# Pneumatic pallet stopper, 20 mm bore, 15 mm stroke

**Who and why**
- Builders of small assembly lines stop pallets at stations while the conveyor keeps running. Hard stops shift the workpieces.

**What it must do**
- Stop single pallets of 3 to 10 kg arriving at 15 m/min, softly and without adjustment.
- Hold the queue that then builds up, and still drop: 60 N at 0.5 MPa, 130 N near the highest pressure, 1.0 MPa.
- Push a stopped pallet back no more than 2 mm, even on free rollers with the drive off.
- Let a pallet pass backwards over the raised stop.
- Rise and drop at 100 mm/s, adjustable.
- Signal both end positions at 24 V DC, with room for a "pallet arrived" sensor.
- Run 2 million stops without greasing, in dust and oil mist.

**What it must fit**
- A conveyor plate, with four M4 screws on a 40 mm square.
- Pallet undersides 60 mm above that plate. Pallet fronts are flat from 2 to 12 mm above the underside.
- At most 55 mm across the track, and 90 mm below the plate with air fittings.
- M5 air ports for 4 mm tube, reachable from below or from the side.
- Stopping direction selectable in quarter turns against the ports.
- Under 500 g, as some stops ride on lift-and-transfer units.

**Business**
- 3,000 a year, at a works cost of 60 euros or less with fittings.
- Seals, bushes and clips in standard sizes.
- We have CNC machining, assembly and leak testing. Regular suppliers cover castings, forgings, sheet metal, plastics and rubber, powder metal, extrusions, springs, gears, heat treatment and plating.

---

**What the pallet brings**

A 10 kg pallet at 0.25 m/s carries 0.31 J. Against a rigid post that gives half a millimetre, that is a mean force of 625 N, so the stop needs travel. I put a roller on a lever that swings 28 degrees to upright. The roller centre is 3 mm in front of the pivot and 25 mm above it when upright, and the swing moves it 11.4 mm along the track. The conveyor keeps pushing meanwhile. At 60 N that adds 60 x 0.0114 = 0.68 J, so I size for 1.0 J and choose a bought 1.5 J damper, 10 mm across and 45 mm long. A fixed-rate one suits "without adjustment" and the cost aim.

Where does it go? Beside the rod, there are 52 mm between an 8 mm flange and the pallets. The stroke takes 15, and 37 mm will not hold a 45 mm case. So the damper stands inside the piston rod, with its plunger up, and a heel on the lever presses it.

That settles the rod. At 12 mm, a 10.1 mm pocket leaves 0.95 mm of wall and no metal for a thread. At 16 mm the wall is 2.9 mm. The price is pull: the annulus between 20 and 16 mm is 113 mm², or 57 N at 0.5 MPa, against 157 N of push.

**Dropping with a queue leaning on it**

This is the hard case, and it is worst with the rod fully out. The roller then stands 68 mm above the mounting face. A 10 mm long rod bush sits far forward in the front cover, and a guide ring at the very end of the piston, 25.6 mm apart between centres. With 60 N at the roller, the ring takes 60 x 69.8 / 25.6 = 164 N and the bush 224 N. At a friction coefficient of 0.08 to 0.1 on greased PTFE, that costs 31 to 39 N of the 57, before the seals. With the guide ring ahead of the piston seal, the spacing falls to about 20 mm and friction reaches 48 N, which leaves only 9 N for the seals and the roller. The roller rolls down the pallet's front on a greased pin, so little is lost there.

At 130 N the rod's 10 mm stub, where it meets the shoulder, is the weakest section: 354 N x 15.4 mm over 98 mm³ is 56 MPa. Even tripled for the sharp corner, that is 168 MPa, below C45's bending fatigue limit of about 250 MPa. The head screws on an M15 x 1 thread and seats on the rod's end. At 10 N m the clamp is about 3.3 kN, or 54 MPa on that face, against 26 MPa of bending, so the joint stays closed.

**Heights under a 60 mm pallet**

Raised and waiting, the roller's centre is at 63.7 mm, so it meets the pallet's front 3.7 mm above the underside. Upright it is at 68 mm, still on the flat. Lowered with the lever upright, the roller's top is at 59 mm. A pallet coming backwards folds the lever the other way. The roller is down to 60 mm after 29 degrees, and I allow 36 before the lever lands on the head. A torsion spring of 0.7 mm wire, wound 60 degrees, gives about 18 N mm to bring it back and keep the heel on the plunger.

**No push back**

The damper's return spring gives 6 N at 14.5 mm from the pivot, or 3.5 N at the roller. A 10 kg pallet on free rollers resists with about 2 N, so it would creep back. The lever therefore needs a lock. A latch worked by its own air line would add a valve. Instead a 4 mm ball in the head's thick cheek drops into a cone in the lever, and a sprung pin slides behind it. As the head comes down, the flange pushes the pin back over the last 5.5 mm and frees the ball. The return spring loads the ball with only about 9 N.

**Keeping the lever square to the track**

A round piston can turn. A second bushed rod would share the bending and fight the first over alignment. I use a plain 6 mm rod in the flange, 15 mm off axis, running in a notch of the head. The notch runs nearly 0.7 mm past it, so it takes turning only. Four seats in the flange give the four stopping directions.

**Cylinder and processes**

The body needs six switch grooves, two air passages and four screw holes, all lengthwise. Milling and deep drilling them in every body works against 60 euros; at 3,000 a year I pay for an extrusion die once. What remains is boring and counterboring, the ports and two slanted drillings, then honing and hard anodising. The section is about 740 mm², so 55 mm weighs 110 g in aluminium and 320 g in steel, and steel would break the 500 g limit. The thinnest wall under pressure, between a switch groove and the 23 mm front seat, is 1.1 mm: 10 MPa of hoop stress at 1 MPa.

Covers, piston and washer are turned 6061. The head is milled from ductile iron bar, which needs no pattern. The lever, with its fork and pocket, is investment cast in 42CrMo4, so that only heel, sides, holes and ball seat are machined, and heel and ball track can be hardened. The block over the damper is sintered steel soaked in oil, because its bore guides the plunger for life. The lock stem is 36.5 mm long and 3 mm thick, so it is headed from wire instead of turned. Bumper and cushion are moulded.

Each air passage has an M5 port at the rear and one in the flange's edge; the unused pair is plugged. Meter-out flow controls with elbows for 4 mm tube screw into the rear. Two reed switches read a ring magnet on the piston, and their leads end in M8 plugs. The near cheek has an M5 x 0.5 thread for the arrival sensor.

**Assembly and service**

Bush and seal go into the front cover. Bumper, washer, gasket, magnet and piston go on the rod, and its thin end is flared. The rod passes through the cover from behind, the body slides over, and four long screws close it. Cushion, rear cover and circlip follow. The head, with its lock already inside, screws on while a spanner holds the rod's flats. Then come guide rod, damper, block and lever. A worn damper comes out from above, after one pin and two screws, with the air side closed.

**Check**

The model that follows doesn't yet have a standard bush in the lever's pivot. Its release waits for the buyer's answers on that and on the other questions below, and for the sums and tests named there.

- Soft stop: the damper is rated 1.5 J over its 8 mm stroke. The lever uses 6.5 mm of it, which leaves about 1.2 J against the 1.0 J needed; to be tested at 3 and 10 kg. A closed train pushing 130 N on arrival would bring 1.8 J, which is too much: either the line separates the pallets, which the buyer has yet to confirm, or a stronger damper is needed.
- Holding 130 N: met, by the rod's stresses above. Dropping under 60 and 130 N: not shown. Bush and ring leave 18 to 26 N of the 57, and 29 to 46 N of the 113 at 1.0 MPa. The seals' friction has to be set against that before the test; if it is too high, bush and guide ring must stand farther apart.
- Push back: the lock shuts 2 degrees early, about 0.9 mm at the roller; to be tested.
- Pallets at 60 mm: met, with 1.0 mm clear when lowered. Backward passage: met by geometry while the lever waits, though its toe clears the pallet by only 0.4 mm when fully folded; missed while the lever is locked upright, until the stop has dropped once. That stays open. Question to the buyer: may an operating rule stand in, or must the lock get another release? The rule would be: before pallets run back, the line's control halts the track and drops the stop, and raises it again only when the lever has swung back and no pallet is over it; how long it must stay down is to be tested.
- 100 mm/s: adjustable, to be tested. End signals: two switches are fitted, their switching points are to be tested. Sensor thread: met.
- 2 million stops: to be tested. Against dust there is a wiper, and the NBR seals bear oil mist; the lever and lock rely on grease, and need a cover if it doesn't last.
- Mounting square: met, though only 1.75 mm of flange remains outside each hole.
- Width 48 mm of 55 and depth 78.5 mm of 90: met with the air fittings below.
- Ports: met from below. At the side the port is 4 mm above the plate, so the 9 mm flow controls do not fit there and throttling moves into the line.
- Quarter turns: met, by the four seats.
- Mass: estimated 380 g, to be weighed.
- Cost: not costed; quotes and assembly times have to be added up against the 60 euros. The extrusion, cast lever and fixed-rate damper serve it.
- Standard sizes: met for seals, clips and the rod bush; missed for the lever's pivot bush, which is made specially because it also holds the spring. Question to the buyer: may this one bush stay special, since standard ones would need a reworked lever and another way to hold the spring?

design.py (build123d, millimetres) builds the pieces and their assembly, and ends with product, the parts list, where each made piece names the folder of its shop programs. Its other words: bodies: what moves as one, the first standing still; joins: how the copies of a body hold; joints: a tree, each at 0 in the pose drawn; holds_by: the pair that keeps a setting, or hand, or load; flexible: thin and springy; stops: copies that meet at the end of a range; followers: pushed along until they touch; springs: their two ends; cables: drawn only; order: each copy with the way it comes from, and how far; show: about six seconds of the product at work; stands: false if it is held, hung or bolted down; mounted: what a wall, door or bench holds; part_of: the larger machine; yearly: how many are made in a year; spec: the ratings, loads, sizes and flows of such a product; drives: what moves each axis; tools: tool points with their payload. Part 1 of 2:

FILE: design.py
"""Pneumatic pallet stopper: bore 20, stroke 15, roller lever with shock absorber and ball lock.

The cylinder's pieces are drawn upright, as the unit hangs under a conveyor: Z runs along the rod toward the head,
X toward the oncoming pallet and the port rib."""

from math import acos, atan2, cos, degrees, hypot, pi, radians, sin, sqrt, tan

from build123d import *


# Ratings
BORE, STROKE, ROD_D = 20, 15, 16
WORKING_MPA, HIGHEST_MPA = 0.5, 1.0
SIDE_LOAD_N = 130  # near the highest pressure; 60 N at the working one
LIFT_POSE = 10.5
LEAD_IN, EDGE = 0.5, 0.3

# Body; Z = 0 is the flange's mounting face
BODY_L, BODY_W, BODY_BEVEL, PROFILE_R = 55, 36, 3, 0.4
RIB_TOP, RIB_W, RIB_FOOT_W = 22, 17, 21
CHANNEL_FLOOR, CHANNEL_W, CHANNEL_MOUTH_W = 15.5, 17, 18.6
GROOVE_D, GROOVE_AT, GROOVE_PITCH, GROOVE_MOUTH = 4.2, 13.3, 12.6, 3  # keyholes for 4 mm round switches
PORT_X, PORT_PITCH = 17, 12
PORT_D, PORT_DRILL, PORT_DEPTH, PORT_DRILL_DEPTH = 5, 4.2, 5.5, 7.5  # M5 x 0.8 air ports
PASSAGE_D = 3
PASSAGE_RING_D, PASSAGE_RING_DEPTH = 6.4, 1.15  # O-ring recesses round the passages, in the body's front face
FEED_D, FEED_ANGLE, FRONT_FEED_Z = 2.5, 45, -10.5  # drillings from the bore to the passages
TIE_D, TIE_PITCH, TIE_HOLE, TIE_SINK_D, TIE_SINK, TIE_L = 4, 26, 4.5, 7.5, 6.5, 55  # four M4 body screws
FRONT_SEAT_D, FRONT_SEAT_L, SEAL_RAMP = 23, 12.5, 1.5
REAR_SEAT_D, REAR_SEAT_Z = 22, -46.5
RING_RAMP_ANGLE, RING_RAMP_DEPTH, RING_RAMP_R = 20, 0.4, 1  # ISO 3601-2 lead-ins for the rear O-ring: at the mouth, and out of the circlip's groove
CIRCLIP_D, CIRCLIP_T, CIRCLIP_GROOVE_W = 23, 1, 1.1  # DIN 472 for a 22 mm bore
CORD, O_GROOVE_W, O_GROOVE_DEPTH = 1.5, 2, 1.2  # static O-rings
SLIP = 0.05  # taken off a shaft that slides in a reamed or bored hole
COVER_PLAY = 0.1  # taken off both covers; their anodising and the body's leave 0.06 of it

# Front cover
FLANGE_W, FLANGE_T, FLANGE_R = 48, 8, 3
MOUNT_PITCH, MOUNT_D = 40, 4.5  # four M4 mounting screws
SPIGOT_L, SPIGOT_RING_Z, ROD_CLEAR_D = 10, -5, 16.4  # the spigot's end closes in round the rod and takes the bumper
ROD_SEAL_D, ROD_SEAL_Z, ROD_SEAL_W = 22, 3.5, 3.5
WIPER_D, WIPER_H = 19, 1.3  # the seal's wiper stands out through this mouth, and the bush goes in by it
BUSH_D, BUSH_L = 18, 10  # ISO 3547 wrapped bush 16 x 18 x 10; short and far forward, so that it doesn't cock before the wear ring bears
BUSH_Z = ROD_SEAL_Z - EDGE - BUSH_L
SIDE_PORT_DEPTH, SIDE_PORT_DRILL_DEPTH, PLUG_L = 6.5, 8.5, 5
GUIDE_R, GUIDE_D, GUIDE_SEAT, GUIDE_STUD_L, GUIDE_TOP = 15, 6, 1.5, 6, 38  # guide rod and its four seats
GUIDE_STUD_D, GUIDE_RELIEF_D, GUIDE_RELIEF_L = 4, 3, 1.5  # M4
GUIDE_SLOT_W, GUIDE_SLOT_DEPTH = 1, 1.2  # screwdriver slot
GUIDE_NOTCH_W = GUIDE_D + 2 * SLIP
GUIDE_RELIEF = 0.6  # the notch runs on past the guide rod, so that the pallet's push never reaches it
GUIDE_L = GUIDE_TOP - FLANGE_T + GUIDE_SEAT

# Piston and rod, heights with the rod fully out
BUMPER_D, BUMPER_T = 19.4, 2
PISTON_D, WASHER_T, PISTON_L = 19.6, 2.5, 16
NOSE_D, NOSE_L = 13, 4
MAGNET_D, MAGNET_BORE, MAGNET_T = 19.4, 13.2, 3.2
GASKET_D, GASKET_T = 17, 1  # smaller than the magnet, so that the squeezed rubber bulges clear of the bore
PISTON_SEAL_ROOT, PISTON_SEAL_AT, PISTON_SEAL_W = 14, 5.5, 2.5
WEAR_ROOT, WEAR_W, WEAR_GROOVE_W, WEAR_LAND, WEAR_GAP = 16.9, 4, 4.15, 1, 1.5  # ISO 10766 guide ring 4 x 1.55, at the piston's very end
WEAR_AT = PISTON_L - WEAR_LAND - WEAR_GROOVE_W
RIVET_D, RIVET_GRIP, RIVET_LAND, RIVET_BORE, RIVET_HOLLOW = 10, 0.03, 11.5, 8, 4  # the rod's stub, pressed into the piston
FLARE_D, FLARE_L, PISTON_RECESS_D = 10.8, 2.5, 12  # its thin end is opened by 8 %
STUB_CORD, STUB_GROOVE_ROOT, STUB_GROOVE_AT, STUB_GROOVE_W = 1, 8.4, 5, 1.3  # O-ring between rod and piston
SHOULDER_Z = -SPIGOT_L - BUMPER_T
PISTON_Z = SHOULDER_Z - WASHER_T
ROD_GROUND_D = 15.93  # 16 f8 once it carries 20 microns of chrome
HEAD_Z = 29
ROD_THREAD_D, ROD_THREAD_PITCH, ROD_THREAD_L = 15, 1, 6.5  # M15 x 1; the rod's end face seats in the head, at 10 N m
ROD_THREAD_PAST, ROD_RUN_OUT, ROD_END_D, ROD_MOUTH_D = 0.5, 1.5, 13.7, 10.5
FLATS_AF, FLATS_W, FLATS_BELOW = 14, 4, 1  # spanner flats under the head, clear of the wiper
REAR_COVER_T, CUSHION_D, CUSHION_BORE, CUSHION_T, CUSHION_RIM, CUSHION_PLAY = 4.5, 16, 12, 2, 1, 0.1
CUSHION_FLAT = 0.6  # a flat on the rim keeps the gate's vestige off the body

# Head; Z = 0 is its underside
HEAD_H, BASE_H, HEAD_FACE, CHEEK_BACK = 27.5, 9, 22, 6
NEAR_SIDE, FAR_SIDE, SLOT_W = -16.5, 11, 13
NEAR_HIP, FAR_HIP, LUG_X, LUG_W = -6, -9, -18, 11  # the lug that straddles the guide rod
PIVOT_X, PIVOT_Z, PIVOT_D = 13, 14, 5
HEAD_RELIEF_D, HEAD_RELIEF_L, HEAD_BORE = 15.2, 1.5, 10.2  # relief before the rod's seat, and the absorber's way through it
SENSOR_X, SENSOR_Z, SENSOR_D, SENSOR_PITCH = 9.5, 22.5, 5, 0.5  # M5 x 0.5 for a lever sensor; its lock nut clears the pivot's clip
LOCK_SCREW_D, LOCK_SCREW_Z, LOCK_SCREW_L = 4, 4, 6  # M4; it locks the head on the rod
PAD_D, PAD_SQUEEZE = 3, 0.5  # the screw seats under its head, and so squeezes a nylon pad into the rod's thread by this much and no more
PAD_L = -NEAR_SIDE - LOCK_SCREW_L - ROD_THREAD_D / 2
BLOCK_SCREW_D, BLOCK_SCREW_X, BLOCK_SCREW_PITCH, BLOCK_SCREW_L, BLOCK_HOLE = 3, -8, 14, 10, 3.4  # two M3 screws
BLOCK_D, BLOCK_EAR_R, BLOCK_RECESS = 14, 3.3, 1.5
BLOCK_T = PIVOT_Z - BASE_H

# Shock absorber
ABSORBER_D, ABSORBER_L, ABSORBER_STROKE, POCKET_D = 10, 45, 8, 10.1
PLUNGER_D, PLUNGER_L = 5, 20
SEAT_D, SEAT_T, SEAT_BORE, ABSORBER_PLAY = 9.8, 3, 5, 0.3  # the play lets the block seat on the head, not on the absorber
ABSORBER_TOP = BASE_H + BLOCK_RECESS - ABSORBER_PLAY
POCKET_Z = HEAD_Z + ABSORBER_TOP - ABSORBER_L - SEAT_T

# Lever; its origin is the pivot, and it is drawn upright
SWING, FOLD = 28, 36  # degrees from waiting to upright, and from waiting to folded
LEVER_W, FORK_W, BOSS_R = 12.8, 6.5, 4.5
ROLLER_X, ROLLER_Z, ROLLER_D, ROLLER_W, ROLLER_PIN_D = 3, 25, 12, 6, 4
WEB_TOP, WEB_FACE, WEB_LIP, WEB_BACK, WEB_R, FORK_R = 15.6, 6.5, 12.5, -1.5, 1, 0.6
POCKET_X, POCKET_ROOF = -5.2, 4  # the spring's room
HEEL_L, HEEL_W, HEEL_STOCK, TOE_H = 17.5, 8.8, 0.5, 2.5
HEEL_ARM, HEEL_R, HOLLOW_R, HEEL_SWEEP = 14.5, 2.5, 3, 45  # a round nose on the plunger's flat end pushes along its axis at every angle
FLANK_ANGLE, FLANK_R = 129.5, 7  # the sides step in to the heel here, past the ball's track; the sensor sees steel only when the lever is up
PIVOT_BUSH_D, PIVOT_BUSH_L, PIVOT_BUSH_GRIP = 6.5, 12.6, 0.03  # runs through both cheeks and holds the spring captive
LEVER_FRONT = ROLLER_X + BOSS_R
STOP_CORNER_Z = (LEVER_FRONT * sin(radians(SWING + FOLD)) - (PIVOT_Z - BASE_H)) / cos(radians(SWING + FOLD))
PLUNGER_TRAVEL = HEEL_ARM * sin(radians(SWING)) - HEEL_R * (1 - cos(radians(SWING)))

# Pins: (groove, outside, thickness) of the DIN 6799 clips
PIVOT_CLIP, ROLLER_CLIP = (4, 9, 0.7), (3.2, 7, 0.6)
PIN_END, PIN_FLOAT, CLIP_PLAY = 1.2, 0.05, 0.05
PIVOT_PLAY = 0.08  # the plating, and the bush as it is pressed in, leave 0.05 of it
ROLLER_WASHER = (4.1, 8, 0.3)  # DIN 988 shim ring
PIVOT_SPAN = FAR_SIDE - NEAR_SIDE + 2 * PIN_FLOAT
ROLLER_SPAN = LEVER_W + 2 * ROLLER_WASHER[2] + 2 * PIN_FLOAT

# Torsion spring
WIRE_D, COIL_R, COIL_PITCH, COIL_TURNS, COIL_Y = 0.7, 4, 0.8, 5, -2.4
HOOK_R, HOOK_L, LEG_REACH, SPRING_PRELOAD = 1.6, 3.2, 9, 60

# Ball lock
LOCK_X, LOCK_Y, BALL_Z = 18, -12, 22.5
SLEEVE_D, SLEEVE_L, STEM_OUT = 6, 12, 9
BALL_D, BALL_HOLE = 4, 4.1
BALL_SEAT_D = 4.1  # a 90 degree cone, wider than the locked ball: the lock shuts 2 degrees before the lever's stop
BALL_MOUTH, BALL_LIP = 3.8, 0.25  # the lip keeps the ball in the cheek while the lever is out
SLEEVE_BORE_DEPTH, SLEEVE_PLAY, SLEEVE_RELIEF, STEM_PROUD = 11.5, 0.25, 7, 0.3
STEM_HEAD_D, STEM_D, STEM_HOLE, STEM_GRIP, LOCK_TRAVEL = 5, 3, 3.2, 0.03, 2.5
CONE_ANGLE, CONE_R = 45, 0.6  # too blunt to wedge the ball against the lever
LOCK_SPRING_D, LOCK_SPRING_WIRE, LOCK_SPRING_COILS, LOCK_SPRING_FREE = 5.4, 0.4, 6, 13
BALL_Y = -LEVER_W / 2 - BALL_D / 2
BALL_TRAVEL = -SLOT_W / 2 - BALL_LIP - sqrt(BALL_D**2 - BALL_MOUTH**2) / 2 - BALL_Y
CONE_TOP = BALL_Z + ((STEM_HEAD_D - SLIP) / 2 - (BALL_Y - LOCK_Y) + BALL_D / 2 / cos(radians(CONE_ANGLE))) / tan(radians(CONE_ANGLE))
STEM_FLOOR = CONE_TOP - LOCK_TRAVEL - (STEM_HEAD_D - SLIP - STEM_HOLE) / 2 / tan(radians(CONE_ANGLE))
SLEEVE_TOP = SLEEVE_L + STEM_PROUD - STEM_OUT
LOCK_PUSHED = STEM_OUT - (HEAD_Z - STROKE - FLANGE_T)

# Flow controls; Z = 0 is the body's rear face
VALVE_HEX, VALVE_HEX_Z, VALVE_NECK_Z, VALVE_D = 8, (1.2, 8.5), 11.8, 8.6
COLLAR_D, COLLAR_TOP, KNOB_D, KNOB_TOP, KNOB_RIBS = 9, 17.7, 9, 23.5, 12
ELBOW_Z, ELBOW_D, ELBOW_SPAN, ELBOW_LEAN = 11.3, 8, (5, 20), 13
VALVE_STUD_L, VALVE_CORE_D, VALVE_BORE, VALVE_CROSS_Z, TUBE_STOP = 3.5, 6.5, 2, 13.4, 9
TUBE_D, TUBE_BORE = 4, 2.5
TUBE_DROP = 12
NEAR_TUBE = [(-8, -14, -16), (-18, -38, -19), (-20, -59, -19.4)]
FAR_TUBE = [(1, -7, -24), (-10, -34, -18.5), (-9, -70, -19.4)]

# Switches and their leads
LEAD_D = 2.8
SWITCH_D, SWITCH_L, SWITCH_LEAD_AT, SWITCH_SCREW_AT = 4, 20, 5.5, -8
SWITCH_Z = PISTON_Z - NOSE_L + MAGNET_T / 2  # the magnet's middle with the rod out
STRAP_R, STRAP_CORD = 4, 1.3  # the twist tie round both leads
PLUG_D, PLUG_BODY_L, PLUG_NUT_L = 9, 22, 10  # M8 plugs
AXIS_Z = FLANGE_W / 2


def polar(r, angle):
    return Vector(r * cos(radians(angle)), r * sin(radians(angle)))


def tangent_angle(point, r, side):
    """Where on a circle about the origin the tangent from a point touches, in degrees."""
    return degrees(atan2(point[1], point[0]) + side * acos(r / hypot(point[0], point[1])))


def half_section(points):
    """A turned piece's half section from (radius, z) points."""
    with BuildSketch(Plane.XZ, mode=Mode.PRIVATE) as section:
        Polygon(*points, align=None)
    return section.sketch


def ring_section(outside, bore, z0, z1):
    return half_section([(bore / 2, z0), (outside / 2, z0), (outside / 2, z1), (bore / 2, z1)])


def drilled_section(d, depth, thread=0, thread_depth=0, point=140):
    """A blind hole that runs down from Z = 0 and ends in the drill's point."""
    mouth = [(thread / 2, 0), (thread / 2, -thread_depth), (d / 2, -thread_depth)] if thread else [(d / 2, 0)]
    return [(0, 0), *mouth, (d / 2, -depth), (0, -depth - d / 2 / tan(radians(point / 2)))]


def drill(plane, points):
    """Cuts a revolved hole into the piece in hand; the plane's Z points out of the hole."""
    revolve(plane * half_section(points), Axis(plane.origin, plane.z_dir), mode=Mode.SUBTRACT)


def lead_in(d, outward, mouths):
    """Chamfers the mouths of holes in the piece in hand."""
    for mouth in mouths:
        drill(Plane(mouth, z_dir=outward), [(0, 0), (d / 2 + EDGE, 0), (d / 2 - EDGE, -2 * EDGE), (0, -2 * EDGE)])


# ---------------------------------------------------------------- cylinder
PORTS = [(PORT_X, side * PORT_PITCH / 2) for side in (1, -1)]
TIES = [(x * TIE_PITCH / 2, y * TIE_PITCH / 2) for x, y in ((1, 1), (-1, 1), (-1, -1), (1, -1))]
MOUNTS = [(x * MOUNT_PITCH / 2, y * MOUNT_PITCH / 2) for x, y in ((1, 1), (-1, 1), (-1, -1), (1, -1))]
GUIDE_SEATS = [(GUIDE_R, 0), (0, GUIDE_R), (-GUIDE_R, 0), (0, -GUIDE_R)]
CIRCLIP_Z = REAR_SEAT_Z - CUSHION_RIM - REAR_COVER_T


def body_profile(bore):
    """The extruded section: a bevelled square with the port rib, three switch channels, passages and screw holes."""
    half = BODY_W / 2
    with BuildSketch(mode=Mode.PRIVATE) as profile:
        Rectangle(BODY_W, BODY_W)
        chamfer(profile.vertices(), BODY_BEVEL)
        Polygon((half, -RIB_FOOT_W / 2), (RIB_TOP, -RIB_W / 2), (RIB_TOP, RIB_W / 2), (half, RIB_FOOT_W / 2), align=None)
        with PolarLocations(0, 3, 90, 270):
            Polygon((CHANNEL_FLOOR, -CHANNEL_W / 2), (half, -CHANNEL_MOUTH_W / 2), (half, CHANNEL_MOUTH_W / 2), (CHANNEL_FLOOR, CHANNEL_W / 2), align=None, mode=Mode.SUBTRACT)
        fillet(profile.vertices(), PROFILE_R)
        with PolarLocations(GROOVE_AT, 3, 90, 270), GridLocations(0, GROOVE_PITCH, 1, 2):
            Circle(GROOVE_D / 2, mode=Mode.SUBTRACT)
            Rectangle(half - GROOVE_AT, GROOVE_MOUTH, align=(Align.MIN, Align.CENTER), mode=Mode.SUBTRACT)
        Circle(bore / 2, mode=Mode.SUBTRACT)
        with Locations(*PORTS):
            Circle(PASSAGE_D / 2, mode=Mode.SUBTRACT)
        with Locations(*TIES):
            Circle(TIE_HOLE / 2, mode=Mode.SUBTRACT)
    return profile.sketch


def feeds():
    """The slanted drillings as (mouth, direction, depth): the far passage feeds the rod side, the near one the rear."""
    for port, d, z, way in ((PORTS[0], FRONT_SEAT_D, FRONT_FEED_Z, -1), (PORTS[1], BORE, REAR_SEAT_Z, 1)):
        out = Vector(*port).normalized()
        along = out * sin(radians(FEED_ANGLE)) + Vector(0, 0, way * cos(radians(FEED_ANGLE)))
        yield out * d / 2 + Vector(0, 0, z), along, (hypot(*port) - d / 2) / sin(radians(FEED_ANGLE))


FRONT_BORE = [(FRONT_SEAT_D / 2 + LEAD_IN, 0), (FRONT_SEAT_D / 2, -2 * LEAD_IN), (FRONT_SEAT_D / 2, -FRONT_SEAT_L),
              (BORE / 2 + LEAD_IN, -FRONT_SEAT_L), (BORE / 2, -FRONT_SEAT_L - SEAL_RAMP)]
RING_RAMP_L = RING_RAMP_DEPTH / tan(radians(RING_RAMP_ANGLE))
RING_RAMPS = [[(REAR_SEAT_D / 2 + RING_RAMP_DEPTH, z), (REAR_SEAT_D / 2, z + RING_RAMP_L)] for z in (-BODY_L, CIRCLIP_Z)]


def make_body():
    rear = Plane.XY.offset(-BODY_L).reverse()
    with BuildPart() as body:
        extrude(body_profile(BORE), -BODY_L)
        chamfer(body.faces().sort_by(Axis.Z)[0].outer_wire().edges(), EDGE)
        drill(Plane.XY, [(0, 0), *FRONT_BORE, (0, FRONT_BORE[-1][1])])
        revolve(ring_section(REAR_SEAT_D, 0, -BODY_L, REAR_SEAT_Z), mode=Mode.SUBTRACT)
        revolve(ring_section(CIRCLIP_D, BORE, CIRCLIP_Z - CIRCLIP_GROOVE_W, CIRCLIP_Z), mode=Mode.SUBTRACT)
        for mouth, foot in RING_RAMPS:  # the groove's outer flank bears the circlip, and stays square
            drill(Plane.XY, [(0, mouth[1]), mouth, foot, (0, foot[1])])
            fillet(body.edges().filter_by(GeomType.CIRCLE).filter_by_position(Axis.Z, foot[1] - SLIP, foot[1] + SLIP), RING_RAMP_R)
        with Locations(*[(*tie, -BODY_L) for tie in TIES]):
            Cylinder(TIE_SINK_D / 2, 2 * TIE_SINK, mode=Mode.SUBTRACT)
        with Locations(*PORTS):
            Cylinder(PASSAGE_RING_D / 2, 2 * PASSAGE_RING_DEPTH, mode=Mode.SUBTRACT)
        for port in PORTS:
            drill(rear.shift_origin((*port, -BODY_L)), drilled_section(PORT_DRILL, PORT_DRILL_DEPTH, PORT_D, PORT_DEPTH))
        lead_in(PORT_D, (0, 0, -1), [(*port, -BODY_L) for port in PORTS])
        lead_in(TIE_SINK_D, (0, 0, -1), [(*tie, -BODY_L) for tie in TIES])
        for mouth, along, depth in feeds():
            drill(Plane(mouth - along * FEED_D, z_dir=-along), drilled_section(FEED_D, depth + FEED_D))
    return body.part


SPIGOT_D = FRONT_SEAT_D - COVER_PLAY
SPIGOT = [(SPIGOT_D / 2 - LEAD_IN, -SPIGOT_L), (SPIGOT_D / 2, -SPIGOT_L + LEAD_IN), (SPIGOT_D / 2, 0)]
COVER_BORE = [(WIPER_D / 2 + EDGE, FLANGE_T), (WIPER_D / 2, FLANGE_T - EDGE), (WIPER_D / 2, ROD_SEAL_Z), (BUSH_D / 2 + EDGE, ROD_SEAL_Z),
              (BUSH_D / 2, ROD_SEAL_Z - LEAD_IN), (BUSH_D / 2, BUSH_Z), (ROD_CLEAR_D / 2, BUSH_Z)]
SPIGOT_BORE = [(ROD_CLEAR_D / 2 + EDGE, -SPIGOT_L), (ROD_CLEAR_D / 2, EDGE - SPIGOT_L)]


def flange_outline():
    with BuildSketch(mode=Mode.PRIVATE) as outline:
        RectangleRounded(FLANGE_W, FLANGE_W, FLANGE_R)
    return outline.sketch


def make_front_cover():
    with BuildPart() as cover:
        extrude(flange_outline(), FLANGE_T)
        chamfer(cover.edges().filter_by(Axis.Z, reverse=True), EDGE)
        revolve(half_section([(0, -SPIGOT_L), *SPIGOT, (0, 0)]))
        revolve(ring_section(FRONT_SEAT_D, FRONT_SEAT_D - 2 * O_GROOVE_DEPTH, SPIGOT_RING_Z - O_GROOVE_W / 2, SPIGOT_RING_Z + O_GROOVE_W / 2), mode=Mode.SUBTRACT)
        drill(Plane.XY, [(0, FLANGE_T), *COVER_BORE, *SPIGOT_BORE[::-1], (0, -SPIGOT_L)])
        revolve(ring_section(ROD_SEAL_D, ROD_D, ROD_SEAL_Z, ROD_SEAL_Z + ROD_SEAL_W), mode=Mode.SUBTRACT)
        with Locations(Plane.XY.offset(FLANGE_T)):
            with Locations(*MOUNTS):
                Hole(MOUNT_D / 2)
            with Locations(*TIES):
                Hole(TIE_D / 2)
            with Locations(*GUIDE_SEATS):
                CounterBoreHole(GUIDE_STUD_D / 2, GUIDE_D / 2, GUIDE_SEAT)
        for x, y in PORTS:
            drill(Plane((FLANGE_W / 2, y, FLANGE_T / 2), z_dir=(1, 0, 0)), drilled_section(PORT_DRILL, SIDE_PORT_DRILL_DEPTH, PORT_D, SIDE_PORT_DEPTH))
            drill(Plane((x, y, 0), z_dir=(0, 0, -1)), drilled_section(PASSAGE_D, FLANGE_T / 2))
        lead_in(MOUNT_D, (0, 0, 1), [(*mount, FLANGE_T) for mount in MOUNTS])
        lead_in(GUIDE_D, (0, 0, 1), [(*seat, FLANGE_T) for seat in GUIDE_SEATS])
        lead_in(TIE_D, (0, 0, -1), [(*tie, 0) for tie in TIES])
        lead_in(PORT_D, (1, 0, 0), [(FLANGE_W / 2, y, FLANGE_T / 2) for x, y in PORTS])
    return cover.part


REAR_COVER_D = REAR_SEAT_D - COVER_PLAY
REAR_COVER_RIM = [(REAR_COVER_D / 2 - EDGE, REAR_COVER_T), (REAR_COVER_D / 2, REAR_COVER_T - EDGE)]


def make_rear_cover():
    with BuildPart() as cover:
        revolve(half_section([(0, 0), (0, REAR_COVER_T), *REAR_COVER_RIM, (REAR_COVER_D / 2, EDGE), (REAR_COVER_D / 2 - EDGE, 0)]))
        revolve(ring_section(REAR_SEAT_D, REAR_SEAT_D - 2 * O_GROOVE_DEPTH, (REAR_COVER_T - O_GROOVE_W) / 2, (REAR_COVER_T + O_GROOVE_W) / 2), mode=Mode.SUBTRACT)
    return cover.part


def make_cushion():
    """Its rim lies trapped between the body's shoulder and the rear cover; four notches let the air under the piston."""
    notch_w, notch_depth = 2, 0.6
    with BuildPart() as cushion:
        revolve(ring_section(CUSHION_D, CUSHION_BORE, 0, CUSHION_T))
        revolve(ring_section(REAR_SEAT_D - 2 * CUSHION_PLAY, CUSHION_BORE, 0, CUSHION_RIM - CUSHION_PLAY))
        fillet(cushion.edges().filter_by(GeomType.CIRCLE).group_by(SortBy.RADIUS)[1].sort_by(Axis.Z)[0], LEAD_IN)
        with Locations((0, 0, CUSHION_T)), PolarLocations(CUSHION_D / 2, 4, 45):
            Box(CUSHION_D / 2, notch_w, 2 * notch_depth, mode=Mode.SUBTRACT)
        split(bisect_by=Plane.YZ.offset(REAR_SEAT_D / 2 - CUSHION_PLAY - CUSHION_FLAT), keep=Keep.BOTTOM)
    return cushion.part


def make_guide_rod():
    r, stud, relief = (GUIDE_D - SLIP) / 2, GUIDE_STUD_D / 2, GUIDE_RELIEF_D / 2
    with BuildPart() as rod:
        revolve(half_section([(0, -GUIDE_STUD_L), (stud - LEAD_IN, -GUIDE_STUD_L), (stud, LEAD_IN - GUIDE_STUD_L), (stud, -GUIDE_RELIEF_L),
                              (relief, -GUIDE_RELIEF_L), (relief, 0), (r, 0), (r, GUIDE_L - LEAD_IN), (r - LEAD_IN, GUIDE_L), (0, GUIDE_L)]))
        with Locations((0, 0, GUIDE_L)):
            Box(GUIDE_D, GUIDE_SLOT_W, 2 * GUIDE_SLOT_DEPTH, mode=Mode.SUBTRACT)
    return rod.part


# ---------------------------------------------------------------- piston and rod
FLARE_Z = PISTON_Z - RIVET_LAND
RIVET_END = FLARE_Z - FLARE_L
STUB_GROOVE_Z = PISTON_Z - STUB_GROOVE_AT
ROD_TOP = HEAD_Z + ROD_THREAD_L
ROD_THREAD_Z = HEAD_Z - ROD_THREAD_PAST
ROD_END = [(ROD_END_D / 2, ROD_TOP), (ROD_THREAD_D / 2, ROD_TOP - (ROD_THREAD_D - ROD_END_D) / 2), (ROD_THREAD_D / 2, ROD_THREAD_Z - ROD_RUN_OUT),
           (ROD_GROUND_D / 2, ROD_THREAD_Z - ROD_RUN_OUT - SEAL_RAMP)]
STUB_LEAD_IN = [((RIVET_D - LEAD_IN) / 2, RIVET_END), ((RIVET_D + RIVET_GRIP) / 2, RIVET_END + LEAD_IN)]


def make_rod(flared=True):
    """Of normalised bar, hollow for the absorber; the stub carries the piston, and its thin end is flared into the piston's countersink."""
    r, rivet, bore = ROD_GROUND_D / 2, (RIVET_D + RIVET_GRIP) / 2, RIVET_BORE / 2
    moved = (rivet**2 + rivet * FLARE_D / 2 + FLARE_D**2 / 4) - 3 * (rivet**2 - bore**2)
    mouth = (sqrt(4 * moved - 3 * bore**2) - bore) / 2  # the flare keeps the tube's volume
    end = [(mouth, RIVET_END), (FLARE_D / 2, RIVET_END)] if flared else [(bore, RIVET_END), *STUB_LEAD_IN]
    with BuildPart() as rod:
        revolve(half_section([(0, FLARE_Z), (bore, FLARE_Z), *end, (rivet, FLARE_Z), (rivet, SHOULDER_Z), (r - EDGE, SHOULDER_Z), (r, SHOULDER_Z + EDGE), *ROD_END[::-1],
                              (ROD_MOUTH_D / 2, ROD_TOP), (POCKET_D / 2, ROD_TOP - (ROD_MOUTH_D - POCKET_D) / 2), (POCKET_D / 2, POCKET_Z), (0, POCKET_Z)]))
        drill(Plane.XY.offset(RIVET_END).reverse(), drilled_section(RIVET_BORE, RIVET_HOLLOW))
        revolve(ring_section(ROD_D, STUB_GROOVE_ROOT, STUB_GROOVE_Z - STUB_GROOVE_W, STUB_GROOVE_Z), mode=Mode.SUBTRACT)
        with Locations((0, 0, HEAD_Z - FLATS_BELOW)), PolarLocations(FLATS_AF / 2, 2, 90):
            Box(ROD_D, ROD_D, FLATS_W, align=(Align.MIN, Align.CENTER, Align.MAX), mode=Mode.SUBTRACT)
    return rod.part


PISTON_OUTSIDE = [(NOSE_D / 2 - EDGE, 0), (NOSE_D / 2, -EDGE), (NOSE_D / 2, -NOSE_L), (PISTON_D / 2, -NOSE_L)]
PISTON_RECESS = [(PISTON_RECESS_D / 2, -PISTON_L), (PISTON_RECESS_D / 2, -RIVET_LAND - FLARE_L), (FLARE_D / 2, -RIVET_LAND - FLARE_L), (RIVET_D / 2, -RIVET_LAND)]
PISTON_MOUTH = [(RIVET_D / 2 + EDGE, 0), (RIVET_D / 2, -2 * LEAD_IN)]


def make_piston():
    with BuildPart() as piston:
        revolve(half_section([*PISTON_OUTSIDE, (PISTON_D / 2, EDGE - PISTON_L), (PISTON_D / 2 - EDGE, -PISTON_L), *PISTON_RECESS, *PISTON_MOUTH[::-1]]))
        revolve(ring_section(BORE, PISTON_SEAL_ROOT, -PISTON_SEAL_AT - PISTON_SEAL_W, -PISTON_SEAL_AT), mode=Mode.SUBTRACT)
        revolve(ring_section(BORE, WEAR_ROOT, -WEAR_AT - WEAR_GROOVE_W, -WEAR_AT), mode=Mode.SUBTRACT)
    return piston.part


WASHER_BORE = RIVET_D + 0.2


def make_magnet_washer():
    with BuildPart() as washer:
        revolve(half_section([(WASHER_BORE / 2, 0), (PISTON_D / 2, 0), (PISTON_D / 2, WASHER_T - EDGE), (PISTON_D / 2 - EDGE, WASHER_T),
                              (WASHER_BORE / 2 + LEAD_IN, WASHER_T), (WASHER_BORE / 2, WASHER_T - LEAD_IN)]))
    return washer.part


def make_ring(outside, bore, height):
    with BuildPart() as ring:
        revolve(ring_section(outside, bore, 0, height))
    return ring.part


def make_magnet_gasket():
    return make_ring(GASKET_D, MAGNET_BORE, GASKET_T)


def make_bumper():
    """Stretched on the rod; four notches keep it from sealing on the front cover."""
    stretch, notch_w, notch_depth = 0.4, 1.5, 0.5
    with BuildPart() as bumper:
        revolve(ring_section(BUMPER_D, ROD_D - stretch, 0, BUMPER_T))
        with Locations((0, 0, BUMPER_T)), PolarLocations(BUMPER_D / 2, 4, 45):
            Box(BUMPER_D / 2, notch_w, 2 * notch_depth, mode=Mode.SUBTRACT)
    return bumper.part


def make_absorber_seat():
    return make_ring(SEAT_D, SEAT_BORE, SEAT_T)


# ---------------------------------------------------------------- head
BLOCK_SCREWS = [(BLOCK_SCREW_X, side * BLOCK_SCREW_PITCH / 2) for side in (1, -1)]
# Holes from the thick cheek's side as (diameter, x, z): for the pivot, the ball, the sensor and the lock screw
SIDE_HOLES = [(PIVOT_D, PIVOT_X, PIVOT_Z), (BALL_HOLE, LOCK_X, BALL_Z), (SENSOR_D, SENSOR_X, SENSOR_Z), (LOCK_SCREW_D, 0, LOCK_SCREW_Z)]
NOTCH_X = GUIDE_RELIEF - GUIDE_R


def head_outline():
    with BuildSketch(mode=Mode.PRIVATE) as outline:
        Polygon((HEAD_FACE, NEAR_SIDE), (HEAD_FACE, FAR_SIDE), (FAR_HIP, FAR_SIDE), (LUG_X, LUG_W / 2), (LUG_X, -LUG_W / 2), (NEAR_HIP, NEAR_SIDE), align=None)
        fillet(outline.vertices(), LEAD_IN)
    return outline.sketch


def make_head():
    with BuildPart() as head:
        extrude(head_outline(), HEAD_H)
        with Locations((CHEEK_BACK, 0, BASE_H)):
            Box(FLANGE_W, FLANGE_W, HEAD_H, align=(Align.MAX, Align.CENTER, Align.MIN), mode=Mode.SUBTRACT)
            Box(FLANGE_W, SLOT_W, HEAD_H, align=(Align.MIN, Align.CENTER, Align.MIN), mode=Mode.SUBTRACT)
        for face in head.faces().filter_by(Plane.XY).group_by(Axis.Z)[-1] + head.faces().filter_by(Plane.XY).group_by(Axis.Z)[0]:
            chamfer(face.edges(), EDGE)
        with BuildSketch():  # notch for the guide rod
            SlotCenterPoint((LUG_X, 0), (NOTCH_X, 0), GUIDE_NOTCH_W)
        extrude(amount=BASE_H, mode=Mode.SUBTRACT)
        Cylinder(ROD_THREAD_D / 2, 2 * ROD_THREAD_L, mode=Mode.SUBTRACT)
        revolve(ring_section(HEAD_RELIEF_D, HEAD_BORE, ROD_THREAD_L - HEAD_RELIEF_L, ROD_THREAD_L), mode=Mode.SUBTRACT)
        with Locations(Plane.XY.offset(BASE_H)):
            Hole(HEAD_BORE / 2, BASE_H)
            with Locations(*BLOCK_SCREWS):
                Hole(BLOCK_SCREW_D / 2, BASE_H)
        with Locations((LOCK_X, LOCK_Y)):
            Cylinder(SLEEVE_D / 2, 2 * SLEEVE_BORE_DEPTH, mode=Mode.SUBTRACT)
            Cylinder(STEM_HOLE / 2, 2 * HEAD_H, mode=Mode.SUBTRACT)
        with Locations((LOCK_X, LOCK_Y, HEAD_H)):
            Hole(STEM_HEAD_D / 2, HEAD_H - STEM_FLOOR)
        with Locations(Plane.XZ.offset(-NEAR_SIDE)):
            with Locations((PIVOT_X, PIVOT_Z)):
                Hole(PIVOT_D / 2)
            with Locations((LOCK_X, BALL_Z)):
                CounterBoreHole(BALL_MOUTH / 2, BALL_HOLE / 2, -NEAR_SIDE - SLOT_W / 2 - BALL_LIP, -NEAR_SIDE)
            with Locations((SENSOR_X, SENSOR_Z)):
                Hole(SENSOR_D / 2, -NEAR_SIDE)
            with Locations((0, LOCK_SCREW_Z)):
                Hole(LOCK_SCREW_D / 2, -NEAR_SIDE)
        lead_in(ROD_THREAD_D, (0, 0, -1), [(0, 0, 0)])
        lead_in(HEAD_BORE, (0, 0, 1), [(0, 0, BASE_H)])
        lead_in(SLEEVE_D, (0, 0, -1), [(LOCK_X, LOCK_Y, 0)])
        lead_in(STEM_HEAD_D, (0, 0, 1), [(LOCK_X, LOCK_Y, HEAD_H)])
        lead_in(BLOCK_SCREW_D, (0, 0, 1), [(*screw, BASE_H) for screw in BLOCK_SCREWS])
        for d, x, z in SIDE_HOLES:
            lead_in(d, (0, -1, 0), [(x, NEAR_SIDE, z)])
    return head.part


def block_outline():
    with BuildSketch(mode=Mode.PRIVATE) as outline:
        Circle(BLOCK_D / 2)
        with Locations(*BLOCK_SCREWS):
            Circle(BLOCK_EAR_R)
        make_hull()
    return outline.sketch


def make_retaining_block():
    """Centres on the absorber and caps it; its oiled bore guides the plunger, and its top is the upright lever's stop."""
    with BuildPart() as block:
        extrude(block_outline(), BLOCK_T)
        Cylinder(POCKET_D / 2, 2 * BLOCK_RECESS, mode=Mode.SUBTRACT)
        Hole(PLUNGER_D / 2)
        lead_in(PLUNGER_D, (0, 0, -1), [(0, 0, BLOCK_RECESS)])
        with Locations(*BLOCK_SCREWS):
            Hole(BLOCK_HOLE / 2)
    return block.part


# ---------------------------------------------------------------- lever
BALL_SEAT = (LOCK_X - PIVOT_X, BALL_Z - PIVOT_Z)
NOSE_CENTRE = Vector(-HEEL_ARM, HEEL_R)
HOLLOW_CENTRE = NOSE_CENTRE + polar(HEEL_R + HOLLOW_R, HEEL_SWEEP - 90)
HOLLOW_TOP = HOLLOW_CENTRE + (0, HOLLOW_R)


def fork_gap():
    """The room between the cheeks: for the spring below the web and for the roller above it."""
    far = 2 * ROLLER_Z
    with BuildPart(mode=Mode.PRIVATE) as gap:
        with BuildSketch(Plane.XZ) as side:
            Polygon((POCKET_X, -far), (far, -far), (far, far), (-far, far), (-far, WEB_TOP), (WEB_FACE, WEB_TOP), (WEB_FACE, WEB_LIP), (POCKET_X, POCKET_ROOF), align=None)
            fillet(side.vertices().filter_by(lambda corner: abs(corner.X) < far and abs(corner.Y) < far), WEB_R)
        extrude(amount=FORK_W / 2, both=True)
        fillet(gap.edges().filter_by(Axis.Y, reverse=True).filter_by(lambda edge: abs(edge.center().X) < far - 1 and abs(edge.center().Z) < far - 1), FORK_R)
    return gap.part


def make_lever_blank(side_stock=0.0):
    """The lever as cast: a little stock stands on the heel, and on the sides."""
    roller, corner, back = Vector(ROLLER_X, ROLLER_Z), Vector(LEVER_FRONT, STOP_CORNER_Z), Vector(WEB_BACK, WEB_TOP)
    heel_root = Vector(-sqrt(BOSS_R**2 - HOLLOW_TOP.Y**2), HOLLOW_TOP.Y)
    under = polar(BOSS_R, tangent_angle(tuple(corner), BOSS_R, -1))
    behind = roller + polar(BOSS_R, tangent_angle(tuple(back - roller), BOSS_R, -1))
    with BuildPart() as blank:
        with BuildSketch(Plane.XZ) as side:
            with BuildLine():
                Polyline(behind, back, (-HEEL_L, TOE_H), (-HEEL_L, -HEEL_STOCK), (2 * HEEL_STOCK - HEEL_ARM, -HEEL_STOCK), HOLLOW_TOP + (HEEL_STOCK, 0), heel_root)
                ThreePointArc(heel_root, (0, -BOSS_R), under)
                Polyline(under, corner, (LEVER_FRONT, ROLLER_Z))
                ThreePointArc((LEVER_FRONT, ROLLER_Z), roller + (0, BOSS_R), behind)
            make_face()
            fillet(side.vertices().filter_by(lambda v: abs(v.Y - TOE_H) < 1e-6 and v.X < 0), 2)
        extrude(amount=LEVER_W / 2 + side_stock, both=True)
        add(fork_gap(), mode=Mode.SUBTRACT)
        for y, way in ((HEEL_W / 2, 1), (-HEEL_W / 2, -1)):
            with BuildSketch(Plane.XZ.offset(y)) as flank:
                Polygon((0, 0), polar(2 * HEEL_L, FLANK_ANGLE), polar(2 * HEEL_L, 200), align=None)
                Circle(FLANK_R, mode=Mode.SUBTRACT)
                fillet(flank.vertices().sort_by(Axis.X)[-1], WEB_R)
            extrude(amount=way * LEVER_W, mode=Mode.SUBTRACT)
    return blank.part


def make_lever():
    with BuildPart() as lever:
        add(make_lever_blank())
        with BuildSketch(Plane.XZ):  # the heel as milled: a flat toe, the round nose and a hollow that clears the plunger
            with BuildLine():
                nose = CenterArc(NOSE_CENTRE, HEEL_R, -90, HEEL_SWEEP)
                TangentArc(nose @ 1, HOLLOW_TOP, tangent=nose % 1)
                Polyline(HOLLOW_TOP, (-FLANK_R - WEB_R, HOLLOW_TOP.Y), (-FLANK_R - WEB_R, -TOE_H), (-2 * HEEL_L, -TOE_H), (-2 * HEEL_L, 0), nose @ 0)
            make_face()
        extrude(amount=LEVER_W, both=True, mode=Mode.SUBTRACT)
        with Locations(Plane.XZ.offset(LEVER_W / 2)):
            Hole(PIVOT_BUSH_D / 2)
            with Locations((ROLLER_X, ROLLER_Z)):
                Hole(ROLLER_PIN_D / 2)
        drill(Plane((BALL_SEAT[0], -LEVER_W / 2, BALL_SEAT[1]), z_dir=(0, -1, 0)), [(0, 0), (BALL_SEAT_D / 2, 0), (0, -BALL_SEAT_D / 2)])
        for side in (1, -1):
            lead_in(PIVOT_BUSH_D, (0, side, 0), [(0, side * LEVER_W / 2, 0)])
        lead_in(ROLLER_PIN_D, (0, -1, 0), [(ROLLER_X, -LEVER_W / 2, ROLLER_Z)])
    return lever.part


BUSH_LEAD_IN = [(PIVOT_BUSH_D / 2 - 0.2, PIVOT_BUSH_L / 2), ((PIVOT_BUSH_D + PIVOT_BUSH_GRIP) / 2, PIVOT_BUSH_L / 2 - LEAD_IN)]


def make_pivot_bush():
    with BuildPart() as bush:
        revolve(half_section([(0, 0), (0, PIVOT_BUSH_L / 2), *BUSH_LEAD_IN, (BUSH_LEAD_IN[1][0], 0)]))
        Hole(PIVOT_D / 2)
        lead_in(PIVOT_D, (0, 0, 1), [(0, 0, PIVOT_BUSH_L / 2)])
        mirror(about=Plane.XY)
    return bush.part


def make_roller():
    with BuildPart() as roller:
        Cylinder(ROLLER_D / 2, ROLLER_W)
        chamfer(roller.edges().filter_by(GeomType.CIRCLE), LEAD_IN)
        Hole(ROLLER_PIN_D / 2)
    return roller.part


def pin_length(span, clip):
    return span + 2 * (clip[2] + CLIP_PLAY + PIN_END)


def make_pin(d, play, span, clip):
    """A ground pin with a groove for an E-clip at each end; span lies between the grooves."""
    with BuildPart() as pin:
        Cylinder((d - play) / 2, pin_length(span, clip))
        chamfer(pin.edges().filter_by(GeomType.CIRCLE), EDGE)
        for side in (1, -1):
            revolve(ring_section(d, clip[0], side * span / 2, side * (span / 2 + clip[2] + CLIP_PLAY)), mode=Mode.SUBTRACT)
    return pin.part


def make_pivot_pin():
    return make_pin(PIVOT_D, PIVOT_PLAY, PIVOT_SPAN, PIVOT_CLIP)


def make_roller_pin():
    return make_pin(ROLLER_PIN_D, SLIP, ROLLER_SPAN, ROLLER_CLIP)


# The torsion spring lies about its own Z; its X is the head's, and its Y points down the rod.
HOOK_CENTRE = Vector(HEAD_FACE - PIVOT_X, PIVOT_Z - BASE_H) + polar(HOOK_R - WIRE_D / 2, 135)
COIL_START = tangent_angle(tuple(HOOK_CENTRE), COIL_R + HOOK_R, 1)
ROOF_SLOPE = degrees(atan2(WEB_LIP - POCKET_ROOF, WEB_FACE - POCKET_X))
ROOF_AWAY = POCKET_ROOF * cos(radians(ROOF_SLOPE)) - POCKET_X * sin(radians(ROOF_SLOPE))
LEG_TIP = polar(LEG_REACH, SWING - ROOF_SLOPE - 90 + degrees(acos((ROOF_AWAY - WIRE_D / 2) / LEG_REACH)))
COIL_WRAP = (tangent_angle(tuple(LEG_TIP), COIL_R, -1) - COIL_START) % 360 + 360 * COIL_TURNS
COIL_RISE = Vector(0, 0, COIL_PITCH * COIL_WRAP / 360)
HOOK_TIP = HOOK_CENTRE + (HOOK_R, HOOK_L)


def make_torsion_spring():
    """One leg hooks over the head's face, the other presses under the lever's web."""
    with BuildPart() as spring:
        with BuildLine() as wire:
            Line(HOOK_TIP, HOOK_CENTRE + (HOOK_R, 0))
            hook = CenterArc(HOOK_CENTRE, HOOK_R, 0, COIL_START - 180)
            coil, arcs = Line(hook @ 1, polar(COIL_R, COIL_START)), 4 * COIL_TURNS + 2
            for k in range(1, arcs + 1):
                coil = TangentArc(coil @ 1, polar(COIL_R, COIL_START + COIL_WRAP * k / arcs) + COIL_RISE * k / arcs, tangent=coil % 1)
            Line(coil @ 1, LEG_TIP + COIL_RISE)
        with BuildSketch(Plane(HOOK_TIP, z_dir=(0, -1, 0))):
            Circle(WIRE_D / 2)
        sweep(path=wire.wire())
    return spring.part


# ---------------------------------------------------------------- lock, heights as in the head
CONE_FOOT = CONE_TOP - (STEM_HEAD_D - SLIP - STEM_D - STEM_GRIP) / 2 / tan(radians(CONE_ANGLE))
STEM_TOP = HEAD_H


def make_lock_stem():
    """Its cone pushes the ball into the lever's seat, and its head then stands behind the ball."""
    r, head = (STEM_D + STEM_GRIP) / 2, (STEM_HEAD_D - SLIP) / 2
    with BuildPart() as stem:
        revolve(half_section([(0, -STEM_OUT), (r - EDGE, -STEM_OUT), (r, EDGE - STEM_OUT), (r, CONE_FOOT), (head, CONE_TOP),
                              (head, STEM_TOP - EDGE), (head - EDGE, STEM_TOP), (0, STEM_TOP)]))
        fillet(stem.edges().filter_by(GeomType.CIRCLE).filter_by_position(Axis.Z, CONE_TOP - SLIP, CONE_TOP + SLIP), CONE_R)
    return stem.part


SLEEVE_R = (SLEEVE_D - SLEEVE_PLAY) / 2


def make_release_sleeve():
    """Its lower end is pressed on the stem; it seats the spring, and the flange pushes on the stem."""
    with BuildPart() as sleeve:
        Cylinder(SLEEVE_R, SLEEVE_L, align=(Align.CENTER, Align.CENTER, Align.MAX))
        drill(Plane.XY, drilled_section(STEM_HOLE, SLEEVE_RELIEF))
        Hole(STEM_D / 2)
        for end in sleeve.faces().filter_by(Plane.XY):
            chamfer(end.edges(), EDGE)
    return sleeve.part


def make_lock_spring():
    return make_ring(LOCK_SPRING_D, LOCK_SPRING_D - 2 * LOCK_SPRING_WIRE, SLEEVE_BORE_DEPTH - SLEEVE_TOP)


# ---------------------------------------------------------------- bought parts
def make_screw(d, length, head_d, head_h, key, button=False):
    with BuildPart() as screw:
        tip = [(0, -length), (0.38 * d, -length), (d / 2, 0.12 * d - length), (d / 2, 0)]
        revolve(half_section([*tip, (head_d / 2, 0), (head_d / 2, head_h), (0, head_h)] if head_h else [*tip[:-1], (d / 2, -0.1 * d), (0.4 * d, 0), (0, 0)]))
        if head_h:
            fillet(screw.edges().filter_by(GeomType.CIRCLE).sort_by(Axis.Z)[-1], head_h * (0.8 if button else 0.1))
        with BuildSketch(Plane.XY.offset(head_h)):
            RegularPolygon(key / 2, 6, major_radius=False)
        extrude(amount=-(0.55 * head_h or 0.4 * length), mode=Mode.SUBTRACT)
    return screw.part


def make_o_ring(bore, cord=CORD):
    with BuildPart() as ring:
        Torus((bore + cord) / 2, cord / 2)
    return ring.part


def make_rod_seal():
    """A U-cup whose lips face the pressure, with a wiper lip that faces the dirt; all are drawn unsqueezed."""
    inner, outer, lip, h = ROD_D / 2, ROD_SEAL_D / 2, 0.25, ROD_SEAL_W - EDGE
    wiper = [(WIPER_D / 2, h), (WIPER_D / 2, h + LEAD_IN), (inner + 0.3, h + WIPER_H), (inner - lip, h + WIPER_H), (inner + 0.4, h)]
    with BuildPart() as seal:
        revolve(half_section([(inner - lip, 0), (inner + 0.6, 0), (inner + 1.2, h / 2), (outer - 1.2, h / 2), (outer - 0.6, 0), (outer + lip, 0),
                              (outer, h / 2), (outer, h), *wiper, (inner + 0.1, h / 2)]))
    return seal.part


def make_piston_seal():
    squeeze, width = 0.4, 2.2
    with BuildPart() as seal:
        with BuildSketch(Plane.XZ), Locations(((PISTON_SEAL_ROOT + BORE) / 4 + squeeze / 2, 0)):
            SlotOverall((BORE - PISTON_SEAL_ROOT) / 2 + squeeze, width)
        revolve()
    return seal.part


def make_wear_ring():
    with BuildPart() as ring:
        revolve(ring_section(BORE - SLIP, WEAR_ROOT, 0, WEAR_W))
        Box(BORE, WEAR_GAP, 3 * WEAR_W, align=(Align.MAX, Align.CENTER, Align.CENTER), mode=Mode.SUBTRACT)
    return ring.part


def make_circlip():
    with BuildPart() as clip:
        with BuildSketch():
            Circle(CIRCLIP_D / 2)
            with Locations((-0.5, 0)):
                Circle(9.4, mode=Mode.SUBTRACT)
            with Locations((-8.6, 3.6), (-8.6, -3.6)):
                Circle(2)
                Circle(0.9, mode=Mode.SUBTRACT)
            Rectangle(CIRCLIP_D, 4, align=(Align.MAX, Align.CENTER), mode=Mode.SUBTRACT)
        extrude(amount=CIRCLIP_T)
    return clip.part


def make_e_clip(groove, outside, thickness):
    with BuildPart() as clip:
        with BuildSketch():
            Circle(outside / 2)
            Circle(groove / 2, mode=Mode.SUBTRACT)
            with PolarLocations(0.5 * groove, 2, 125, 220):
                Circle(0.27 * groove, mode=Mode.SUBTRACT)
            Polygon((0, -0.42 * groove), (0.45 * groove, -0.42 * groove), (outside / 2, -0.62 * groove), (outside / 2, 0.62 * groove),
                    (0.45 * groove, 0.42 * groove), (0, 0.42 * groove), align=None, mode=Mode.SUBTRACT)
        extrude(amount=thickness)
    return clip.part


def make_pad():
    with BuildPart() as pad:
        Cylinder(PAD_D / 2, PAD_L, align=(Align.CENTER, Align.CENTER, Align.MIN))
    return pad.part


def make_ball():
    with BuildPart() as ball:
        Sphere(BALL_D / 2)
    return ball.part


def make_absorber():
    """The sealed case; Z = 0 is its top, and its filling plug stands in the seat."""
    r, well = ABSORBER_D / 2, PLUNGER_L + ABSORBER_STROKE - (PIVOT_Z + PLUNGER_TRAVEL - ABSORBER_TOP)
    with BuildPart() as case:
        revolve(half_section([(0, -well), ((PLUNGER_D + SLIP) / 2, -well), ((PLUNGER_D + SLIP) / 2, 0), (r - EDGE, 0), (r, -EDGE), (r, LEAD_IN - ABSORBER_L),
                              (r - LEAD_IN, -ABSORBER_L), (2, -ABSORBER_L), (2, -ABSORBER_L - 2), (0, -ABSORBER_L - 2)]))
    return case.part


def make_plunger():
    with BuildPart() as plunger:
        Cylinder((PLUNGER_D - SLIP) / 2, PLUNGER_L, align=(Align.CENTER, Align.CENTER, Align.MAX))
        chamfer(plunger.edges().sort_by(Axis.Z)[-1], EDGE)
    return plunger.part

def make_valve_stem():
    """The hexagon stands on the unit's own sealing washer; the needle inside is left out."""
    with BuildPart() as stem:
        revolve(half_section([(0, -VALVE_STUD_L), (PORT_D / 2 - LEAD_IN, -VALVE_STUD_L), (PORT_D / 2, LEAD_IN - VALVE_STUD_L), (PORT_D / 2, 0), (3.7, 0), (3.7, VALVE_HEX_Z[1]),
                              (VALVE_D / 2, VALVE_HEX_Z[1] + LEAD_IN), (VALVE_D / 2, VALVE_NECK_Z), (VALVE_CORE_D / 2, VALVE_NECK_Z), (VALVE_CORE_D / 2, COLLAR_TOP + 3), (0, COLLAR_TOP + 3)]))
        with BuildSketch(Plane.XY.offset(VALVE_HEX_Z[0])):
            RegularPolygon(VALVE_HEX / 2, 6, major_radius=False, rotation=30)
            Circle(COLLAR_D / 2, mode=Mode.INTERSECT)
        extrude(amount=VALVE_HEX_Z[1] - VALVE_HEX_Z[0])
        with Locations((0, 0, VALVE_CROSS_Z)):
            Cylinder(VALVE_BORE / 2, 2 * VALVE_CROSS_Z, align=(Align.CENTER, Align.CENTER, Align.MAX), mode=Mode.SUBTRACT)
            Cylinder(VALVE_BORE / 2, VALVE_D, rotation=(0, 90, 0), mode=Mode.SUBTRACT)
    return stem.part


def make_valve_elbow():
    """The swivel collar with its push-in socket for 4 mm tube, which points along X."""
    near, mouth = ELBOW_SPAN
    socket = Plane((0, 0, ELBOW_Z), z_dir=(1, 0, 0))
    with BuildPart() as elbow:
        revolve(ring_section(COLLAR_D, VALVE_CORE_D, VALVE_NECK_Z, COLLAR_TOP))
        with Locations((VALVE_CORE_D / 2, 0, VALVE_NECK_Z)):
            Box(4, 5, 3.2, align=(Align.MIN, Align.CENTER, Align.MIN))
        revolve(socket * half_section([(0, near), (ELBOW_D / 2 - 1, near), (ELBOW_D / 2, near + 1), (ELBOW_D / 2, mouth - 2.2), (2.9, mouth - 2.2), (2.9, mouth - 1),
                                       (ELBOW_D / 2 + EDGE, mouth - 1), (ELBOW_D / 2, mouth), (0, mouth)]), Axis(socket.origin, socket.z_dir))
        drill(socket, [(0, near + 1.5), (1.7, near + 1.5), (1.7, TUBE_STOP), (TUBE_D / 2, TUBE_STOP), (TUBE_D / 2, mouth), (0, mouth)])
        drill(Plane((0, 0, VALVE_CROSS_Z), z_dir=(1, 0, 0)), [(0, 0), (VALVE_BORE / 2, 0), (VALVE_BORE / 2, TUBE_STOP - LEAD_IN), (0, TUBE_STOP - LEAD_IN)])
    return elbow.part


def make_valve_knob():
    foot = COLLAR_TOP + EDGE
    with BuildPart() as knob:
        revolve(half_section([(VALVE_CORE_D / 2, foot), (KNOB_D / 2, foot), (KNOB_D / 2, KNOB_TOP - LEAD_IN), (KNOB_D / 2 - LEAD_IN, KNOB_TOP), (0, KNOB_TOP),
                              (0, COLLAR_TOP + 3), (VALVE_CORE_D / 2, COLLAR_TOP + 3)]))
        with Locations((0, 0, foot + 1.2)), PolarLocations(KNOB_D / 2 + 0.2, KNOB_RIBS):
            Cylinder(0.7, KNOB_TOP - foot, align=(Align.CENTER, Align.CENTER, Align.MIN), mode=Mode.SUBTRACT)
    return knob.part


TUBE_WAY = Vector(0, -sin(radians(ELBOW_LEAN)), -cos(radians(ELBOW_LEAN)))


def make_tube(points):
    with BuildPart() as tube:
        with BuildLine() as run:
            Bezier((0, 0, 0), TUBE_WAY * TUBE_DROP, *points)
        with BuildSketch(Plane((0, 0, 0), z_dir=TUBE_WAY)) as wall:
            Circle(TUBE_D / 2)
            Circle(TUBE_BORE / 2, mode=Mode.SUBTRACT)
        sweep(path=run.edge())
        extrude(wall.sketch, ELBOW_SPAN[1] - TUBE_STOP, dir=-TUBE_WAY)
    return tube.part


SWITCH_OUT = CHANNEL_FLOOR - GROOVE_AT + 0.8


def make_switch():
    """Lies along Z in a keyhole groove that opens toward X; its own screw jacks it against the groove's lips."""
    with BuildPart() as switch:
        Cylinder(SWITCH_D / 2, SWITCH_L)
        Box(SWITCH_OUT - 0.8, LEAD_D, SWITCH_L, align=(Align.MIN, Align.CENTER, Align.CENTER))
        with Locations((0, 0, SWITCH_LEAD_AT)):
            Box(SWITCH_OUT, LEAD_D, 4, align=(Align.MIN, Align.CENTER, Align.CENTER))
        with Locations(Plane((0, 0, SWITCH_SCREW_AT), z_dir=(1, 0, 0))):
            Cylinder(1, 2 * (SWITCH_OUT - 0.5))
        with Locations((-GROOVE_D / 2 + 0.25, 0, 0)):
            Box(2, SWITCH_D, 2 * SWITCH_L, align=(Align.MAX, Align.CENTER, Align.CENTER), mode=Mode.SUBTRACT)
    return switch.part


def make_plug():
    with BuildPart() as plug:
        revolve(half_section([(0, 0), (2.2, 0), (3, 8), (PLUG_D / 2, 10), (PLUG_D / 2, PLUG_BODY_L + 4), (4, PLUG_BODY_L + 4), (4, PLUG_BODY_L + PLUG_NUT_L),
                              (3, PLUG_BODY_L + PLUG_NUT_L), (3, PLUG_BODY_L + 3), (0, PLUG_BODY_L + 3)]))
        with Locations((0, 0, PLUG_BODY_L + 3)), Locations((1.7, 0), (-1.7, 0), (0, 1.7)):  # the pins' pattern keys it
            Cylinder(0.5, 6, align=(Align.CENTER, Align.CENTER, Align.MIN))
    return plug.part


# ---------------------------------------------------------------- places
UNIT = Plane((0, 0, AXIS_Z), x_dir=(0, 0, 1), z_dir=(-1, 0, 0)).location
ROD = UNIT * Pos(0, 0, LIFT_POSE - STROKE)
PISTON = ROD * Pos(0, 0, PISTON_Z)
HEAD = ROD * Pos(0, 0, HEAD_Z)
PIVOT = HEAD * Pos(PIVOT_X, 0, PIVOT_Z)
LEVER = PIVOT * Rot(0, SWING, 0)
ACROSS = Rot(-90, 0, 0)  # turns a piece's Z along the pivot
PIVOT_PIN = PIVOT * Pos(0, (NEAR_SIDE + FAR_SIDE) / 2, 0) * ACROSS
ROLLER = LEVER * Pos(ROLLER_X, 0, ROLLER_Z) * ACROSS
SPRING = PIVOT * Pos(0, COIL_Y, 0) * ACROSS
LOCK_PAD = HEAD * Pos(0, -ROD_THREAD_D / 2, LOCK_SCREW_Z) * Rot(90, 0, 0)
LOCK = HEAD * Pos(LOCK_X, LOCK_Y, 0)
BALL = HEAD * Pos(LOCK_X, BALL_Y, BALL_Z)
ENDS = [Rot(0, 0, 0), Rot(180, 0, 0)]
VALVES = [UNIT * Pos(*port, -BODY_L) * Rot(180, 0, 0) * Rot(0, 0, 180 - ELBOW_LEAN) for port in PORTS]
SWITCHES = [UNIT * Rot(0, 0, -90) * Pos(GROOVE_AT, -GROOVE_PITCH / 2, SWITCH_Z), UNIT * Rot(0, 0, 180) * Pos(GROOVE_AT, GROOVE_PITCH / 2, SWITCH_Z - STROKE)]
STRAP = Plane((32, 22.5, 38), x_dir=(1, 0, 1), z_dir=(0.4, 0.8, -0.4)).location
PLUGS = [Plane((-80, -80, PLUG_D / 2), z_dir=(0, 1, 0)).location, Plane((-58, -112, PLUG_D / 2), z_dir=(-1, 0, 0)).location]


def at(place, x=0, y=0, z=0):
    return list((place * Pos(x, y, z)).position)


MOUTHS = [at(valve, ELBOW_SPAN[1], 0, ELBOW_Z) for valve in VALVES]

if __name__ == "__main__":
    tie_screw, block_screw, plug_screw = make_screw(TIE_D, TIE_L, 7, 4, 3), make_screw(BLOCK_SCREW_D, BLOCK_SCREW_L, 5.7, 1.65, 2, True), make_screw(PORT_D, PLUG_L, 0, 0, 2.5)
    pivot_clip, roller_clip, washer = make_e_clip(*PIVOT_CLIP), make_e_clip(*ROLLER_CLIP), make_ring(ROLLER_WASHER[1], ROLLER_WASHER[0], ROLLER_WASHER[2])
    valve_stem, valve_elbow, valve_knob = make_valve_stem(), make_valve_elbow(), make_valve_knob()
    passage_ring, switch, plug = make_o_ring(3.5), make_switch(), make_plug()
    assembly = Compound(children=[
        UNIT * make_front_cover(),  # Front cover-1
        UNIT * make_body(),  # Body-1
        *[UNIT * Pos(*tie, TIE_SINK - BODY_L) * Rot(180, 0, 0) * tie_screw for tie in TIES],  # Body screw
        UNIT * Pos(0, 0, BUSH_Z) * make_ring(BUSH_D, ROD_D, BUSH_L),  # Rod bush-1
        UNIT * Pos(0, 0, ROD_SEAL_Z + EDGE) * make_rod_seal(),  # Rod seal-1
        UNIT * Pos(0, 0, SPIGOT_RING_Z) * make_o_ring(20.5),  # Front O-ring-1
        *[UNIT * Pos(*port, -PASSAGE_RING_DEPTH / 2) * passage_ring for port in PORTS],  # Passage O-ring
